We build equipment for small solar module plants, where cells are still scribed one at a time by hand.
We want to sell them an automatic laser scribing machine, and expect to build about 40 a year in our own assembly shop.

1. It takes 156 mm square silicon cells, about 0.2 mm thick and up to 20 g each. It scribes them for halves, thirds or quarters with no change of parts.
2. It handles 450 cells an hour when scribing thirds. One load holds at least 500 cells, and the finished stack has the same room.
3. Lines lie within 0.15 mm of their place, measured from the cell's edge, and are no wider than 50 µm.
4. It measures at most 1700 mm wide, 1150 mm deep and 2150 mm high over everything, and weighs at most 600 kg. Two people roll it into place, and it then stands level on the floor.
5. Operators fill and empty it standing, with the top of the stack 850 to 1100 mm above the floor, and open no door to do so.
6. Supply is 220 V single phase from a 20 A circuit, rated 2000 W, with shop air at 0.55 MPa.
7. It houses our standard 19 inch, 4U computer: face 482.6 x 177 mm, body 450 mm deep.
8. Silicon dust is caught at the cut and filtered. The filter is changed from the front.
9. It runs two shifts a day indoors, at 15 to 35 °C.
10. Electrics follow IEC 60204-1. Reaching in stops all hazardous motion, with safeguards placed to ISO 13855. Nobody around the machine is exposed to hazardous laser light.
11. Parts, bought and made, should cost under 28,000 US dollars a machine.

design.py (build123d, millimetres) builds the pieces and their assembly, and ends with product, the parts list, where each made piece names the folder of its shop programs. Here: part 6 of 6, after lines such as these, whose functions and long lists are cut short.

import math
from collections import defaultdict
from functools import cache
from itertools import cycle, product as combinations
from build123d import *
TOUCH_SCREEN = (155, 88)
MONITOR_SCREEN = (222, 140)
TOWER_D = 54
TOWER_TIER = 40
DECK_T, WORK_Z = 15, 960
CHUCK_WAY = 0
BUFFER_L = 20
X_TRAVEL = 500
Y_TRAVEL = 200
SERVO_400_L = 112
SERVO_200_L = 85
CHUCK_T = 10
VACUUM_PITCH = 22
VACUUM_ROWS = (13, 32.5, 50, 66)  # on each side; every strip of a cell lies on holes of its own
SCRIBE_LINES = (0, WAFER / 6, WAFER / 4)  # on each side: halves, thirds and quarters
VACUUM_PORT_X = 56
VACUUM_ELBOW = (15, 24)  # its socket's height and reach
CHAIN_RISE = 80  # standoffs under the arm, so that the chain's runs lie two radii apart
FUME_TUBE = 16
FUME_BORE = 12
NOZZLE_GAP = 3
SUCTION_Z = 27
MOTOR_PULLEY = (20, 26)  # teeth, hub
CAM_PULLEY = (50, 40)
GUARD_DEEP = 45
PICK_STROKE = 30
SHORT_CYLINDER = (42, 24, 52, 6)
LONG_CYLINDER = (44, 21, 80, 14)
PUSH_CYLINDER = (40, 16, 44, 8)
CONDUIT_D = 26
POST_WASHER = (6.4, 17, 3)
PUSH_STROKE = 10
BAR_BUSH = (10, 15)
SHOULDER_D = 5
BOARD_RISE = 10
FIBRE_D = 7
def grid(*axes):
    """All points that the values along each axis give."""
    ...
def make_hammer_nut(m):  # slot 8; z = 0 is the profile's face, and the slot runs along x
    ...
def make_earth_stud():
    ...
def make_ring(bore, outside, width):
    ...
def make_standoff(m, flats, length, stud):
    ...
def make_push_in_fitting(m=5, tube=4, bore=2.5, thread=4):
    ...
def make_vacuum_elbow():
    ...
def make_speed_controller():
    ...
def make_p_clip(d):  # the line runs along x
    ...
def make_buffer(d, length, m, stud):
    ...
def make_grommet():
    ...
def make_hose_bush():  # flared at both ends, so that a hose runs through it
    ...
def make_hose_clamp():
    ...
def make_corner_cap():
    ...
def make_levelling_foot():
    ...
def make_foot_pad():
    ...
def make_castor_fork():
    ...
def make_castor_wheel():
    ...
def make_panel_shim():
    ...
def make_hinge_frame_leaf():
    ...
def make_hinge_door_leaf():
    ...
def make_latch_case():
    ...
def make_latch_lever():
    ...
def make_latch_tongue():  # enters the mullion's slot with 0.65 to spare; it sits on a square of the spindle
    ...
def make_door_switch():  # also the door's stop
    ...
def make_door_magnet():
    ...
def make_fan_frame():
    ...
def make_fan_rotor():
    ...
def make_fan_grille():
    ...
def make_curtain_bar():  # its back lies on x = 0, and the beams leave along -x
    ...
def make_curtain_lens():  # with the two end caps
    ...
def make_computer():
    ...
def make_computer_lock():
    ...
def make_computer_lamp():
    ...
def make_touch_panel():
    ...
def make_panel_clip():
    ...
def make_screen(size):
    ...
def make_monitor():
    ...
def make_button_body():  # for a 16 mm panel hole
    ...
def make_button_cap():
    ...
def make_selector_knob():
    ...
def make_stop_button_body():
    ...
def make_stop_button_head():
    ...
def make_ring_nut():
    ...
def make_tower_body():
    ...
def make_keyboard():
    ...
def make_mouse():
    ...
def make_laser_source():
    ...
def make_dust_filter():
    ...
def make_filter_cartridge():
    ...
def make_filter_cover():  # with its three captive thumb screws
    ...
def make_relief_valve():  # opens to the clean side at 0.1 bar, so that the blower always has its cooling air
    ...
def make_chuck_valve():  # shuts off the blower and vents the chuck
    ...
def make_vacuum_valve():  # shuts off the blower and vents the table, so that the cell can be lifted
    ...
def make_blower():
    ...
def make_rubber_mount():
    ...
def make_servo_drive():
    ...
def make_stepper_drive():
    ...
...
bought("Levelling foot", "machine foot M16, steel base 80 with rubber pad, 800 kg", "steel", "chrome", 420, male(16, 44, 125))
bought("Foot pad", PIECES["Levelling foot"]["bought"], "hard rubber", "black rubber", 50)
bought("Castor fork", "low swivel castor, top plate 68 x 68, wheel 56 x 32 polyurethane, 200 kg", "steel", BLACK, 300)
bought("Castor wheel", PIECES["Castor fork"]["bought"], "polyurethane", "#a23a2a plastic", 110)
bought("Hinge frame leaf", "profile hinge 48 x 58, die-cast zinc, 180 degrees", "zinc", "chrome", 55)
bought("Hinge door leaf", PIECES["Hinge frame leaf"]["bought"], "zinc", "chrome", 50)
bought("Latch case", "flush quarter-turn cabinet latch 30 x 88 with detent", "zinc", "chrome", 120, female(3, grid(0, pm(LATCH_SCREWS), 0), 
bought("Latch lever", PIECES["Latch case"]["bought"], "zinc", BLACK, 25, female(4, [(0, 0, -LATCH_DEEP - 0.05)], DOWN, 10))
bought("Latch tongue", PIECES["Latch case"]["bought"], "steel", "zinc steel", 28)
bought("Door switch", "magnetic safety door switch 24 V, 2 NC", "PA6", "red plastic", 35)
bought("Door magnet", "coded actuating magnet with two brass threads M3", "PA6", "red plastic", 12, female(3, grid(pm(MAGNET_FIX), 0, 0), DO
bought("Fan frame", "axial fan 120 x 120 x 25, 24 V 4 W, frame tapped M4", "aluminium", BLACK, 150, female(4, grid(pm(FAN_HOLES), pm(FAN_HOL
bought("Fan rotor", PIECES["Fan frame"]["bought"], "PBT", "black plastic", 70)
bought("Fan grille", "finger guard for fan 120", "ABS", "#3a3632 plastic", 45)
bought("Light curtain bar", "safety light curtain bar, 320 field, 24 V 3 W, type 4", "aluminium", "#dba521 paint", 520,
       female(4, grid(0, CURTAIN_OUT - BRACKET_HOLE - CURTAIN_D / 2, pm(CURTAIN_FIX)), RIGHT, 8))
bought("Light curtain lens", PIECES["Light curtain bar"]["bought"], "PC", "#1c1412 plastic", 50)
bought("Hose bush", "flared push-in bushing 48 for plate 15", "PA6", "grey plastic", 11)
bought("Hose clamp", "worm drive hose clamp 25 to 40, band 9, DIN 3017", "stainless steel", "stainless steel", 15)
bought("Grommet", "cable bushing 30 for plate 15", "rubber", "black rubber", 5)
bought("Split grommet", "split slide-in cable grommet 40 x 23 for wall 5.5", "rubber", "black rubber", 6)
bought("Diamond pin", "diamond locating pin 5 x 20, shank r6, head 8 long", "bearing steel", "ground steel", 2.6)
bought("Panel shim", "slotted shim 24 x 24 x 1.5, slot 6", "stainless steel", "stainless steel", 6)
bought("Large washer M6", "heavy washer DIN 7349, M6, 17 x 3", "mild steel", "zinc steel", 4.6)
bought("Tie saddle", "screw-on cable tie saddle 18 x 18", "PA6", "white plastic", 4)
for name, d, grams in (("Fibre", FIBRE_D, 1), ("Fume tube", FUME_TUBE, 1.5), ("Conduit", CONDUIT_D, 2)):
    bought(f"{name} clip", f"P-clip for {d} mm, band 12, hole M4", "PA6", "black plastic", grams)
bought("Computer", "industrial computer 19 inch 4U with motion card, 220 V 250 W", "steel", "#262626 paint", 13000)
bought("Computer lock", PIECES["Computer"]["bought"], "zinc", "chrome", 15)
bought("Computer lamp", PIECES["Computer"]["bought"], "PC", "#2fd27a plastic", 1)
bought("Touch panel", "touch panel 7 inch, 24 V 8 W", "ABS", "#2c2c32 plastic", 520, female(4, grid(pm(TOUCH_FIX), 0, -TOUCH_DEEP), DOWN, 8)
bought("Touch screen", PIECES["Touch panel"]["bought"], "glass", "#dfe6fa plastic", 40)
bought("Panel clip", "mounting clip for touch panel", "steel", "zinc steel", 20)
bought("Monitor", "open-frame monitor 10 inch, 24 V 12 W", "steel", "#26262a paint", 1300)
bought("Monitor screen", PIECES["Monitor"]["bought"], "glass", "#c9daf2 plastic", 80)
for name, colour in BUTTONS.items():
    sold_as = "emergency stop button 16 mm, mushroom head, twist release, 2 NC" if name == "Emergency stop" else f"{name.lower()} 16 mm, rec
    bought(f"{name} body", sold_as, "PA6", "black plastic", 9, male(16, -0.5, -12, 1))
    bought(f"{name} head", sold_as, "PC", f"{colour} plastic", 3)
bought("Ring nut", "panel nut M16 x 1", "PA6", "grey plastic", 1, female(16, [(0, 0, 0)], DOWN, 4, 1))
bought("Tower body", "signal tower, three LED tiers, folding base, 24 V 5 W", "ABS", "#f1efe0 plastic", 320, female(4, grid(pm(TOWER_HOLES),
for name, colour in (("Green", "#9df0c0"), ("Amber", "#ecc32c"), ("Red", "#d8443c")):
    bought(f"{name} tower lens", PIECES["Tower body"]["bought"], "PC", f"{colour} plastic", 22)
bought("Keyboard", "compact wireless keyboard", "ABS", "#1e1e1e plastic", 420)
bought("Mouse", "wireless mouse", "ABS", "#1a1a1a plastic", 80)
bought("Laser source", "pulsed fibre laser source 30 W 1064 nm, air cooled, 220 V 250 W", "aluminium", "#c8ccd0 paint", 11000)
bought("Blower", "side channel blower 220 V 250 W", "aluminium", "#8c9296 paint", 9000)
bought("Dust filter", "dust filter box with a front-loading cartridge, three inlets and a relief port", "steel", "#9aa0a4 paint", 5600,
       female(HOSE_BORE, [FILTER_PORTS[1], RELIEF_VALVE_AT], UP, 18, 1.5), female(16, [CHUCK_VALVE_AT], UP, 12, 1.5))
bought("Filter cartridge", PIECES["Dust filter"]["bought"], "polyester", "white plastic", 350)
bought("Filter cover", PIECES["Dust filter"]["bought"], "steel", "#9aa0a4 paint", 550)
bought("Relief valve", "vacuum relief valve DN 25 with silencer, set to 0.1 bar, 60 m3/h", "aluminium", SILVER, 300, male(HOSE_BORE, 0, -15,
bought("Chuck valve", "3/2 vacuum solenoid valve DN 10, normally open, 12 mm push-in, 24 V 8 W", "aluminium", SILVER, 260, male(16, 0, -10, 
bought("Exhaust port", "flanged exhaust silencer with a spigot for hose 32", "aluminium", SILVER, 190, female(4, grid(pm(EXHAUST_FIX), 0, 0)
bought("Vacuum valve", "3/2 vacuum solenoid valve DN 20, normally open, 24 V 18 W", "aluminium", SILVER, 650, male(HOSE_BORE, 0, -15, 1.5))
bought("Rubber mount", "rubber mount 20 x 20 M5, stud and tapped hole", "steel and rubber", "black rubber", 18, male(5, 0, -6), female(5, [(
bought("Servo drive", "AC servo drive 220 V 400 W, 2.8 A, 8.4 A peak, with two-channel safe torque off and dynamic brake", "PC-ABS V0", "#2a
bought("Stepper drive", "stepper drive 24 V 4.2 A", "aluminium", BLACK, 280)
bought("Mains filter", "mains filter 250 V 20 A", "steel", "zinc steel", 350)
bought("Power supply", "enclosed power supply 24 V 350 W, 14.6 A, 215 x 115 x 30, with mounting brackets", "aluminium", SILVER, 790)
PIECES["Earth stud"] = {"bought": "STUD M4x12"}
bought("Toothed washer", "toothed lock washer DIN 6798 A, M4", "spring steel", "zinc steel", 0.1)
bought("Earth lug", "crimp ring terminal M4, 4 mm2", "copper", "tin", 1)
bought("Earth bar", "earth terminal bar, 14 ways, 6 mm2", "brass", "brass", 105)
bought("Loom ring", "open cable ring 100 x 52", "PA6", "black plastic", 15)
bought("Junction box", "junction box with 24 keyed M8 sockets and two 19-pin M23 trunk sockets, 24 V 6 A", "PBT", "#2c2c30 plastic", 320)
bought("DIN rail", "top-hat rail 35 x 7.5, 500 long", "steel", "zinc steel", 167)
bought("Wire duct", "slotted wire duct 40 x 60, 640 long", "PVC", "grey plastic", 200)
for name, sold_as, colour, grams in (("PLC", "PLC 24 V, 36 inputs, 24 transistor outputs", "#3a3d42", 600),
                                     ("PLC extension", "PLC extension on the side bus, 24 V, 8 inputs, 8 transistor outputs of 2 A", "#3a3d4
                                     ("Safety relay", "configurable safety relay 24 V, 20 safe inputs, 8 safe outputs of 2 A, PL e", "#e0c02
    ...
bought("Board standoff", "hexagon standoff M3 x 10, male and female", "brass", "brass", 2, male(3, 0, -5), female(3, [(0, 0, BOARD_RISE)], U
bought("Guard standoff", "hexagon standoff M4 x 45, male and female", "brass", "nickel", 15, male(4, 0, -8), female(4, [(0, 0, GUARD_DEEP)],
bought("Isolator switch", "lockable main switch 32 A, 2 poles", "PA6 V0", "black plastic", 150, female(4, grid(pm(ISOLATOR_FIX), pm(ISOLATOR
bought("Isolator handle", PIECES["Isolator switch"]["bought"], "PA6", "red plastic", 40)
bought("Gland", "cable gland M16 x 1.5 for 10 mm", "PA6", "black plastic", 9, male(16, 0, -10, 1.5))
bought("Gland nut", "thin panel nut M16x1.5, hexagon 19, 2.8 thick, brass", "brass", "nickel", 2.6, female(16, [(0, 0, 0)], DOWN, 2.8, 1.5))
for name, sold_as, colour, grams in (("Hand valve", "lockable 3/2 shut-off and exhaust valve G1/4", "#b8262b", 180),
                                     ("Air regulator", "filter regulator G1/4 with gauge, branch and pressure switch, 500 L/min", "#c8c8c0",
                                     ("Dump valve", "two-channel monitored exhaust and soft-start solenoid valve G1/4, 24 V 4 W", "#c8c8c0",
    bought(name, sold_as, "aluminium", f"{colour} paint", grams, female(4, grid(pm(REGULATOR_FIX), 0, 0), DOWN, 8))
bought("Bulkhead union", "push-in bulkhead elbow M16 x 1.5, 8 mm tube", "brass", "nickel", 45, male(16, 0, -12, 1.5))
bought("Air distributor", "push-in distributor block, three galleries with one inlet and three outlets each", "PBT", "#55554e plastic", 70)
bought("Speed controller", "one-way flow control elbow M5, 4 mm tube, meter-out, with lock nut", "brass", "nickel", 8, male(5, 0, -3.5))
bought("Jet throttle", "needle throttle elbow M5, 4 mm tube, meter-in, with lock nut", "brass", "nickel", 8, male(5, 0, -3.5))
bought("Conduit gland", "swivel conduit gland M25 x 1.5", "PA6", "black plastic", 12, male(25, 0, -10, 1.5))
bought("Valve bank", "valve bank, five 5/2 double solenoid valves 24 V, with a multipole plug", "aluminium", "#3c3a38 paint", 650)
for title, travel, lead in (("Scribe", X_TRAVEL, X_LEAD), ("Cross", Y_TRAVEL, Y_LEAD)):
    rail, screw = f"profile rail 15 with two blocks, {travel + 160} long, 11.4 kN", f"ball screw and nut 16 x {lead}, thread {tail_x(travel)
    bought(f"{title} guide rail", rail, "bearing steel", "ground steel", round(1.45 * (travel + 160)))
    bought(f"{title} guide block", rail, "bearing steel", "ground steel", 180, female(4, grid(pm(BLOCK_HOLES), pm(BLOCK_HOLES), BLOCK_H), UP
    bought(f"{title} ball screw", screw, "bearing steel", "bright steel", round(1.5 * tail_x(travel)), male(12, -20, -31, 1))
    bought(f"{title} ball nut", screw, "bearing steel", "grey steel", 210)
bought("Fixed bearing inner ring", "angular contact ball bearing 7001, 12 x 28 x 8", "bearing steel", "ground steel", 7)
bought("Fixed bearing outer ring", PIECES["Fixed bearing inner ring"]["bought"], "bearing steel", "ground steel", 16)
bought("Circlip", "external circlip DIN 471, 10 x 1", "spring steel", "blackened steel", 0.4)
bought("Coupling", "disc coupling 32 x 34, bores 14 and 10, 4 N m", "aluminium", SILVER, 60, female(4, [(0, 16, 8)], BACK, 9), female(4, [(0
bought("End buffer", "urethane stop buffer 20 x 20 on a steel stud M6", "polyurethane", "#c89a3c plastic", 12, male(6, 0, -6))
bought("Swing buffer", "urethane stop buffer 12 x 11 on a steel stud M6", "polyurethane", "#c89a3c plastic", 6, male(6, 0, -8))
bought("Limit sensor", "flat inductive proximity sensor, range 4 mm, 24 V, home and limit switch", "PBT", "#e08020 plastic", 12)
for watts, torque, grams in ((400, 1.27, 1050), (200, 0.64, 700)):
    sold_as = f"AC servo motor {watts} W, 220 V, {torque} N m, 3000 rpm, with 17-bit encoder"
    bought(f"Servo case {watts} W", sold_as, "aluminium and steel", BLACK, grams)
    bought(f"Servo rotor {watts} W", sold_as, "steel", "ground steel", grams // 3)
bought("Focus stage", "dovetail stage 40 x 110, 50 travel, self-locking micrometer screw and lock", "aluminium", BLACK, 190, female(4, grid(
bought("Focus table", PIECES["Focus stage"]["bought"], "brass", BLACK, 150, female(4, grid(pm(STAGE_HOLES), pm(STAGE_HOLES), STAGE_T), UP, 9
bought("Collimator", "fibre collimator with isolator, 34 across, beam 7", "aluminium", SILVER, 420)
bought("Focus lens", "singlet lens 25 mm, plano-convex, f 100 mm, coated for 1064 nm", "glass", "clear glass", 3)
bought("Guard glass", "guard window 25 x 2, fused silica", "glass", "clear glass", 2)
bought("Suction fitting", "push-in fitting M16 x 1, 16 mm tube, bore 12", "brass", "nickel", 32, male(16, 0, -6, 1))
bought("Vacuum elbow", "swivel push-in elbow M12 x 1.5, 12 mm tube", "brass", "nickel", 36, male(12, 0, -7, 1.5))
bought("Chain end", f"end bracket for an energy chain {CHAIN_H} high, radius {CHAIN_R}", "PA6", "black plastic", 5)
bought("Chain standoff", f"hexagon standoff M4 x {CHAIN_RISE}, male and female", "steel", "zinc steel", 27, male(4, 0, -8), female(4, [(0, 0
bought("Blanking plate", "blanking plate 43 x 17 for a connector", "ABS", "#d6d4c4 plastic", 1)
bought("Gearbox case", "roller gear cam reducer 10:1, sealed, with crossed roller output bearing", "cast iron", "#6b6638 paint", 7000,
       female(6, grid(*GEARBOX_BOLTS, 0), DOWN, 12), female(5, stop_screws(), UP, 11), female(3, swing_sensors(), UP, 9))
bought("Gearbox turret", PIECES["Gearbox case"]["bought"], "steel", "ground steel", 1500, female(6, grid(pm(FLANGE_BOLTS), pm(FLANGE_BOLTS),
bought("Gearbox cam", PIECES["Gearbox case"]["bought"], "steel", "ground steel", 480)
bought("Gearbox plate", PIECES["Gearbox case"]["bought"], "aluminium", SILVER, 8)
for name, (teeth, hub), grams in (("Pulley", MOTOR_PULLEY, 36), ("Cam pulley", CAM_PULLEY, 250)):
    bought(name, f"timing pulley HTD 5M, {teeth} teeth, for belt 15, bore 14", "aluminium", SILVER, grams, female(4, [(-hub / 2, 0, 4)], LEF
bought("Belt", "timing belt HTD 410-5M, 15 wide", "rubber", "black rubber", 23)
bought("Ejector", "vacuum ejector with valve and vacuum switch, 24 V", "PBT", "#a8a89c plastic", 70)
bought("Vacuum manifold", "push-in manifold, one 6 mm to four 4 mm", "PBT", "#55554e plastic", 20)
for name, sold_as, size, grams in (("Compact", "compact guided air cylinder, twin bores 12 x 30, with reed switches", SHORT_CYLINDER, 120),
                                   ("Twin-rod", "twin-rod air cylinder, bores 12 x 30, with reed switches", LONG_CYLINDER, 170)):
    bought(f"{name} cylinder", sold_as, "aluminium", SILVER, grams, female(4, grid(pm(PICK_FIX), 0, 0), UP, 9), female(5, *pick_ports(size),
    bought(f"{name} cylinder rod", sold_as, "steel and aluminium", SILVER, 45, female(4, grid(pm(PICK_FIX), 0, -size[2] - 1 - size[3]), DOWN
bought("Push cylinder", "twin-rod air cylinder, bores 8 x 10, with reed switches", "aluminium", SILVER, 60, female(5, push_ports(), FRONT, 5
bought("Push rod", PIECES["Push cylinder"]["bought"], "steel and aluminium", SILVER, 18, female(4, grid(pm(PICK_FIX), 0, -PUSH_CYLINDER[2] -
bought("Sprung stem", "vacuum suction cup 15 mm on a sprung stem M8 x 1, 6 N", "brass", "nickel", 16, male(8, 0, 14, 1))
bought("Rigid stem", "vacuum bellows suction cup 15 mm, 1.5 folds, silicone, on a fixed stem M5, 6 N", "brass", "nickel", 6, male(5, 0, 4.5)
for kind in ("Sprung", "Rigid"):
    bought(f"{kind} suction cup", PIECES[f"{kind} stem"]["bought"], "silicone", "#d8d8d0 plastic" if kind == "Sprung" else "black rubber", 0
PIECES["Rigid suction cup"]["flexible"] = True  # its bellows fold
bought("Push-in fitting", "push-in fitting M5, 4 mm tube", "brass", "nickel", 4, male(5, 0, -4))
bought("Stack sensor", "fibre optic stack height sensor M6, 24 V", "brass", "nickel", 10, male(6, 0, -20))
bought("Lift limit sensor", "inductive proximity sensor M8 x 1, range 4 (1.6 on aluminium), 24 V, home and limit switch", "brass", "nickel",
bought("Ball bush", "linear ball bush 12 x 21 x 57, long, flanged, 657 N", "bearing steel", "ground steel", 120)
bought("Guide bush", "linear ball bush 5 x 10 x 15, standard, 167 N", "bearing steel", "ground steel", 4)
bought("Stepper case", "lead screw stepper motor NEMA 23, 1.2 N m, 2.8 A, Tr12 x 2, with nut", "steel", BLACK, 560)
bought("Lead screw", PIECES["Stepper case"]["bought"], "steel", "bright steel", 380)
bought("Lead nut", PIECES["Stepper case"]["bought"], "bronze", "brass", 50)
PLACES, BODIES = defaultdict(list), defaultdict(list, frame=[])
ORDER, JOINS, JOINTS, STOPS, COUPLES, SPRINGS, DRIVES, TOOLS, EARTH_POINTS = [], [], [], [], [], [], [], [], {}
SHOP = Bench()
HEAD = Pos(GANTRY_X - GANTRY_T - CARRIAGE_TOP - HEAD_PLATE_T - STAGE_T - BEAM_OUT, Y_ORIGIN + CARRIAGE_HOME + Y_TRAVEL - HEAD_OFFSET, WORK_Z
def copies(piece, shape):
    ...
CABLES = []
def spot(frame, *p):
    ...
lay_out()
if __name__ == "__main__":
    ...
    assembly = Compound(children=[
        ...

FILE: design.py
        *copies("Hammer nut M4", make_hammer_nut(4)),  # Hammer nut M4
        *copies("Hammer nut M5", make_hammer_nut(5)),  # Hammer nut M5
        *copies("Hammer nut M6", make_hammer_nut(6)),  # Hammer nut M6
        *copies("Corner cap", make_corner_cap()),  # Corner cap
        *copies("Levelling foot", make_levelling_foot()),  # Levelling foot
        *copies("Foot pad", make_foot_pad()),  # Foot pad
        *copies("Castor fork", make_castor_fork()),  # Castor fork
        *copies("Castor wheel", make_castor_wheel()),  # Castor wheel
        *copies("Hinge frame leaf", make_hinge_frame_leaf()),  # Hinge frame leaf
        *copies("Hinge door leaf", make_hinge_door_leaf()),  # Hinge door leaf
        *copies("Latch case", make_latch_case()),  # Latch case
        *copies("Latch lever", make_latch_lever()),  # Latch lever
        *copies("Latch tongue", make_latch_tongue()),  # Latch tongue
        *copies("Door switch", make_door_switch()),  # Door switch
        *copies("Door magnet", make_door_magnet()),  # Door magnet
        *copies("Fan frame", make_fan_frame()),  # Fan frame
        *copies("Fan rotor", make_fan_rotor()),  # Fan rotor
        *copies("Fan grille", make_fan_grille()),  # Fan grille
        *copies("Light curtain bar", make_curtain_bar()),  # Light curtain bar
        *copies("Light curtain lens", make_curtain_lens()),  # Light curtain lens
        *copies("Hose bush", make_hose_bush()),  # Hose bush
        *copies("Hose clamp", make_hose_clamp()),  # Hose clamp
        *copies("Grommet", make_grommet()),  # Grommet
        *copies("Split grommet", make_split_grommet()),  # Split grommet
        *copies("Panel shim", make_panel_shim()),  # Panel shim
        *copies("Large washer M6", make_ring(*POST_WASHER)),  # Large washer M6
        *copies("Tie saddle", make_tie_saddle()),  # Tie saddle
        *copies("Fibre clip", make_p_clip(FIBRE_D)),  # Fibre clip
        *copies("Fume tube clip", make_p_clip(FUME_TUBE)),  # Fume tube clip
        *copies("Conduit clip", make_p_clip(CONDUIT_D)),  # Conduit clip
        *copies("Computer", make_computer()),  # Computer
        *copies("Computer lock", make_computer_lock()),  # Computer lock
        *copies("Computer lamp", make_computer_lamp()),  # Computer lamp
        *copies("Touch panel", make_touch_panel()),  # Touch panel
        *copies("Touch screen", make_screen(TOUCH_SCREEN)),  # Touch screen
        *copies("Panel clip", make_panel_clip()),  # Panel clip
        *copies("Monitor", make_monitor()),  # Monitor
        *copies("Monitor screen", make_screen(MONITOR_SCREEN)),  # Monitor screen
        *copies("Start button body", make_button_body()),  # Start button body
        *copies("Start button head", make_button_cap()),  # Start button head
        *copies("Halt button body", make_button_body()),  # Halt button body
        *copies("Halt button head", make_button_cap()),  # Halt button head
        *copies("Reset button body", make_button_body()),  # Reset button body
        *copies("Reset button head", make_button_cap()),  # Reset button head
        *copies("Mode selector body", make_button_body()),  # Mode selector body
        *copies("Mode selector head", make_selector_knob()),  # Mode selector head
        *copies("Emergency stop body", make_stop_button_body()),  # Emergency stop body
        *copies("Emergency stop head", make_stop_button_head()),  # Emergency stop head
        *copies("Ring nut", make_ring_nut()),  # Ring nut
        *copies("Tower body", make_tower_body()),  # Tower body
        *copies("Green tower lens", make_ring(TOWER_D - 6, TOWER_D, TOWER_TIER)),  # Green tower lens
        *copies("Amber tower lens", make_ring(TOWER_D - 6, TOWER_D, TOWER_TIER)),  # Amber tower lens
        *copies("Red tower lens", make_ring(TOWER_D - 6, TOWER_D, TOWER_TIER)),  # Red tower lens
        *copies("Keyboard", make_keyboard()),  # Keyboard
        *copies("Mouse", make_mouse()),  # Mouse
        *copies("Laser source", make_laser_source()),  # Laser source
        *copies("Blower", make_blower()),  # Blower
        *copies("Dust filter", make_dust_filter()),  # Dust filter
        *copies("Filter cartridge", make_filter_cartridge()),  # Filter cartridge
        *copies("Filter cover", make_filter_cover()),  # Filter cover
        *copies("Relief valve", make_relief_valve()),  # Relief valve
        *copies("Chuck valve", make_chuck_valve()),  # Chuck valve
        *copies("Exhaust port", make_exhaust_port()),  # Exhaust port
        *copies("Vacuum valve", make_vacuum_valve()),  # Vacuum valve
        *copies("Rubber mount", make_rubber_mount()),  # Rubber mount
        *copies("Servo drive", make_servo_drive()),  # Servo drive
        *copies("Stepper drive", make_stepper_drive()),  # Stepper drive
        *copies("Mains filter", make_mains_filter()),  # Mains filter
        *copies("Power supply", make_power_supply()),  # Power supply
        *copies("Earth stud", make_earth_stud()),  # Earth stud
        *copies("Toothed washer", make_ring(4.3, 8, 0.5)),  # Toothed washer
        *copies("Earth lug", make_earth_lug()),  # Earth lug
        *copies("Earth bar", make_earth_bar()),  # Earth bar
        *copies("Loom ring", make_loom_ring()),  # Loom ring
        *copies("Junction box", make_junction_box()),  # Junction box
        *copies("DIN rail", make_din_rail()),  # DIN rail
        *copies("Wire duct", make_wire_duct()),  # Wire duct
        *copies("PLC", make_din_unit("PLC")),  # PLC
        *copies("PLC extension", make_din_unit("PLC extension")),  # PLC extension
        *copies("Safety relay", make_din_unit("Safety relay")),  # Safety relay
        *copies("Contactor", make_din_unit("Contactor")),  # Contactor
        *copies("Motor starter", make_din_unit("Motor starter")),  # Motor starter
        *copies("Residual current breaker", make_din_unit("Residual current breaker")),  # Residual current breaker
        *copies("Terminal row", make_din_unit("Terminal row")),  # Terminal row
        *copies("Board standoff", make_standoff(3, 5.5, BOARD_RISE, 5)),  # Board standoff
        *copies("Guard standoff", make_standoff(4, 7, GUARD_DEEP, 8)),  # Guard standoff
        *copies("Isolator switch", make_isolator_switch()),  # Isolator switch
        *copies("Isolator handle", make_isolator_handle()),  # Isolator handle
        *copies("Gland", make_gland()),  # Gland
        *copies("Gland nut", make_gland_nut()),  # Gland nut
        *copies("Hand valve", make_hand_valve()),  # Hand valve
        *copies("Air regulator", make_air_regulator()),  # Air regulator
        *copies("Dump valve", make_dump_valve()),  # Dump valve
        *copies("Bulkhead union", make_bulkhead_union()),  # Bulkhead union
        *copies("Air distributor", make_air_distributor()),  # Air distributor
        *copies("Speed controller", make_speed_controller()),  # Speed controller
        *copies("Jet throttle", make_speed_controller()),  # Jet throttle
        *copies("Conduit gland", make_conduit_gland()),  # Conduit gland
        *copies("Valve bank", make_valve_bank()),  # Valve bank
        *copies("Scribe guide rail", make_guide_rail(X_TRAVEL)),  # Scribe guide rail
        *copies("Scribe guide block", make_guide_block()),  # Scribe guide block
        *copies("Scribe ball screw", make_ball_screw(X_TRAVEL)),  # Scribe ball screw
        *copies("Scribe ball nut", make_ball_nut()),  # Scribe ball nut
        *copies("Cross guide rail", make_guide_rail(Y_TRAVEL)),  # Cross guide rail
        *copies("Cross guide block", make_guide_block()),  # Cross guide block
        *copies("Cross ball screw", make_ball_screw(Y_TRAVEL)),  # Cross ball screw
        *copies("Cross ball nut", make_ball_nut()),  # Cross ball nut
        *copies("Fixed bearing inner ring", make_ring(12, 17.1, 8)),  # Fixed bearing inner ring
        *copies("Fixed bearing outer ring", make_ring(17.2, 28, 8)),  # Fixed bearing outer ring
        *copies("Circlip", make_ring(9.6, 14, 1)),  # Circlip
        *copies("Coupling", make_coupling()),  # Coupling
        *copies("End buffer", make_buffer(20, BUFFER_L, 6, 6)),  # End buffer
        *copies("Swing buffer", make_buffer(12, 11, 6, 8)),  # Swing buffer
        *copies("Limit sensor", make_limit_sensor()),  # Limit sensor
        *copies("Servo case 400 W", make_servo_case(SERVO_400_L)),  # Servo case 400 W
        *copies("Servo rotor 400 W", make_servo_rotor(SERVO_400_L)),  # Servo rotor 400 W
        *copies("Servo case 200 W", make_servo_case(SERVO_200_L)),  # Servo case 200 W
        *copies("Servo rotor 200 W", make_servo_rotor(SERVO_200_L)),  # Servo rotor 200 W
        *copies("Focus stage", make_focus_stage()),  # Focus stage
        *copies("Focus table", make_focus_table()),  # Focus table
        *copies("Collimator", make_collimator()),  # Collimator
        *copies("Focus lens", make_focus_lens()),  # Focus lens
        *copies("Guard glass", make_guard_glass()),  # Guard glass
        *copies("Suction fitting", make_push_in_fitting(16, FUME_TUBE, FUME_BORE, 6)),  # Suction fitting
        *copies("Vacuum elbow", make_vacuum_elbow()),  # Vacuum elbow
        *copies("Chain end", make_chain_end()),  # Chain end
        *copies("Chain standoff", make_standoff(4, 7, CHAIN_RISE, 8)),  # Chain standoff
        *copies("Blanking plate", make_blanking_plate()),  # Blanking plate
        *copies("Gearbox case", make_gearbox_case()),  # Gearbox case
        *copies("Gearbox turret", make_gearbox_turret()),  # Gearbox turret
        *copies("Gearbox cam", make_gearbox_cam()),  # Gearbox cam
        *copies("Gearbox plate", make_gearbox_plate()),  # Gearbox plate
        *copies("Pulley", make_pulley(*MOTOR_PULLEY)),  # Pulley
        *copies("Cam pulley", make_pulley(*CAM_PULLEY)),  # Cam pulley
        *copies("Belt", make_belt()),  # Belt
        *copies("Ejector", make_ejector()),  # Ejector
        *copies("Vacuum manifold", make_vacuum_manifold()),  # Vacuum manifold
        *copies("Compact cylinder", make_pick_cylinder(SHORT_CYLINDER)),  # Compact cylinder
        *copies("Compact cylinder rod", make_cylinder_rod(SHORT_CYLINDER, PICK_STROKE)),  # Compact cylinder rod
        *copies("Twin-rod cylinder", make_pick_cylinder(LONG_CYLINDER)),  # Twin-rod cylinder
        *copies("Twin-rod cylinder rod", make_cylinder_rod(LONG_CYLINDER, PICK_STROKE)),  # Twin-rod cylinder rod
        *copies("Push cylinder", make_push_cylinder()),  # Push cylinder
        *copies("Push rod", make_cylinder_rod(PUSH_CYLINDER, PUSH_STROKE)),  # Push rod
        *copies("Sprung stem", make_sprung_stem()),  # Sprung stem
        *copies("Rigid stem", make_rigid_stem()),  # Rigid stem
        *copies("Sprung suction cup", make_suction_cup()),  # Sprung suction cup
        *copies("Rigid suction cup", make_bellows_cup()),  # Rigid suction cup
        *copies("Push-in fitting", make_push_in_fitting()),  # Push-in fitting
        *copies("Stack sensor", make_barrel_sensor(6, 20)),  # Stack sensor
        *copies("Lift limit sensor", make_barrel_sensor(8, 29)),  # Lift limit sensor
        *copies("Ball bush", make_ball_bush()),  # Ball bush
        *copies("Guide bush", make_ring(SHOULDER_D + 0.02, *BAR_BUSH)),  # Guide bush
        *copies("Stepper case", make_stepper_case()),  # Stepper case
        *copies("Lead screw", make_lead_screw()),  # Lead screw
        *copies("Lead nut", make_lead_nut()),  # Lead nut
    ])

    HEADS, PUSHERS = [f"{name} pick" for name in ARM_WAYS], list(PUSH_WAYS)
    product = {
        "name": "automatic laser scribing machine",
        "yearly": 40,

        "pieces": PIECES,
        "bodies": BODIES,
        # Locating dowels (m6 in H7) and the floating bearings (on k5) are light drive fits, drawn at their nominal size
        # Set screws, the ball screws' nuts and all screws on moving bodies go in with medium thread lock, which is not listed as a join
        "joins": JOINS,
        "joints": JOINTS,
        "stops": STOPS,
        "couples": COUPLES,
        "springs": SPRINGS,
        "drives": DRIVES,
        "tools": TOOLS,
        # 220 V, 20 A, one phase: gland, main switch, breaker with RCD, filter, fused terminal row (3 x 2.5 mm2).
        #   From the row: two contactors in series to the three servo drives (5.5 A) and the laser (1.2 A); supply (1.8 A); computer (1.2 A);
        #   motor starter, switched by the PLC, to the blower (1.2 A).
        #   Earth: from the row to the bars on back plate and frame, and from these a wire to each door, panel, deck, the floor and the gantry.
        # 24 V, 14.6 A from the supply: PLC and its extension, safety relay, curtains, rear fan, both junction boxes (5 A); through the interlock board's fuse,
        #   two force-guided relays in series and soft start, both stepper drives and the PLC's outputs to the valve bank (5 A).
        # Air, 0.55 MPa: lockable hand valve, regulator, dump valve, valve bank; from its valves to the pushers, the parting jets, and through the hood's
        #   distributor and the conduit to the picks. Every cylinder port has a meter-out speed controller, and each jet a needle throttle.
        #   The ejectors draw ahead of the dump valve.
        # Suction, up to 0.1 bar: the nozzle, always open (20 m3/h), and through a valve each chuck and centring table, to filter and blower, which blows out
        #   through the rear panel. The relief valve opens if the nozzle's line or the cartridge clogs.
        # Scribe, swing and cross servos: drives 1, 2, 3; a power cable (4 x 0.75 mm2, 8.4 A peak) and an encoder cable each. No axis has a holding brake.
        # Feed and receiving steppers: stepper drives 1, 2 (4 x 0.5 mm2, 2.8 A).
        # Base junction box, two trunks to the PLC: scribe and swing sensors, lift limits, stack sensors, reed and pressure switches, door fan.
        # Hood junction box, two trunks to the PLC: buttons, monitor, two fans, cross sensors, and through the conduit the arms' ejectors and reed switches.
        #   Valve bank and touch panel each have a cable of their own to the PLC; tower and vacuum valves, to its extension.
        # PLC, 24 outputs of 0.5 A: pulse and direction for five drives, ten solenoids of the valve bank, three ejectors, the laser's gate.
        #   Extension, 8 outputs of 2 A: two vacuum valves, three tower tiers, motor starter, reset, the servos' enable. Its inputs: servo alarms, starter, relay status.
        # Safety relay, 20 inputs: a pair each for three curtain receivers, four doors and the emergency stop (16); reset; and the feedback of the contactors'
        #   mirror contacts, the board's break contacts and the dump valve's spools, which must all be closed before it restarts.
        #   8 outputs, in pairs: the drives' safe torque off, on which their dynamic brakes short the motors; the contactors (servos, laser);
        #   the board's relays (steppers, valve bank, the laser's enable); the dump valve. Suction and ejectors stay on, so no cell drops.
        "cables": CABLES,
        "order": ORDER,
        "show": [
            {"move": dict.fromkeys(HEADS, PICK_STROKE) | dict.fromkeys(PUSHERS, PUSH_STROKE), "seconds": 0.3},
            {"move": dict.fromkeys(HEADS, 0), "seconds": 0.3},
            {"move": {"swing": 90}, "seconds": 0.8},
            {"move": dict.fromkeys(HEADS, PICK_STROKE), "seconds": 0.3},
            {"move": dict.fromkeys(HEADS, 0), "seconds": 0.3},
            {"move": {"swing": 0, "receiving lift": -20} | dict.fromkeys(PUSHERS, 0), "seconds": 0.8},
            {"move": {"cross": -Y_TRAVEL / 2 - SCRIBE_LINES[1]}, "seconds": 0.6},
            {"move": {"scribe": 300}, "seconds": 0.7},
            {"move": {"cross": -Y_TRAVEL / 2 + SCRIBE_LINES[1], "feed lift": -15}, "seconds": 0.8},
            {"move": {"scribe": 0, "feed lift": 0}, "seconds": 0.8},
            {"move": {"cross": 0}, "seconds": 0.3},
        ],
        "tolerances": {"together": [["Gantry foot", "Right deck"], ["Stand leg", "Left deck"], ["Stand leg", "Stand table"], ["Arm", "Arm hub"],  # dowelled once aligned
                                    *map(list, grid(("Scribe base", "Cross base"), ("Drive housing", "Tail block")))]},
        "spec": {"size": [1530, 1120, 1952], "grams": 510000, "volts": 220, "watts": 2000,
                 # both flows are suction, 0.1 bar under the room's pressure
                 "flows": [{"of": "air", "bar": 0.1, "in": spot(HEAD, 5.5, 0, NOZZLE_GAP + 1), "out": spot(HEAD, 0, 34, SUCTION_Z), "bore": 2},
                           {"of": "air", "bar": 0.1, "in": spot(station(CHUCK_WAY), VACUUM_PITCH / 2, VACUUM_ROWS[0], WORK_Z - 1),
                            "out": spot(station(CHUCK_WAY), VACUUM_PORT_X + VACUUM_ELBOW[1] - 2, 0, WORK_Z - 2 * CHUCK_T - VACUUM_ELBOW[0]), "bore": 2}]},
    }
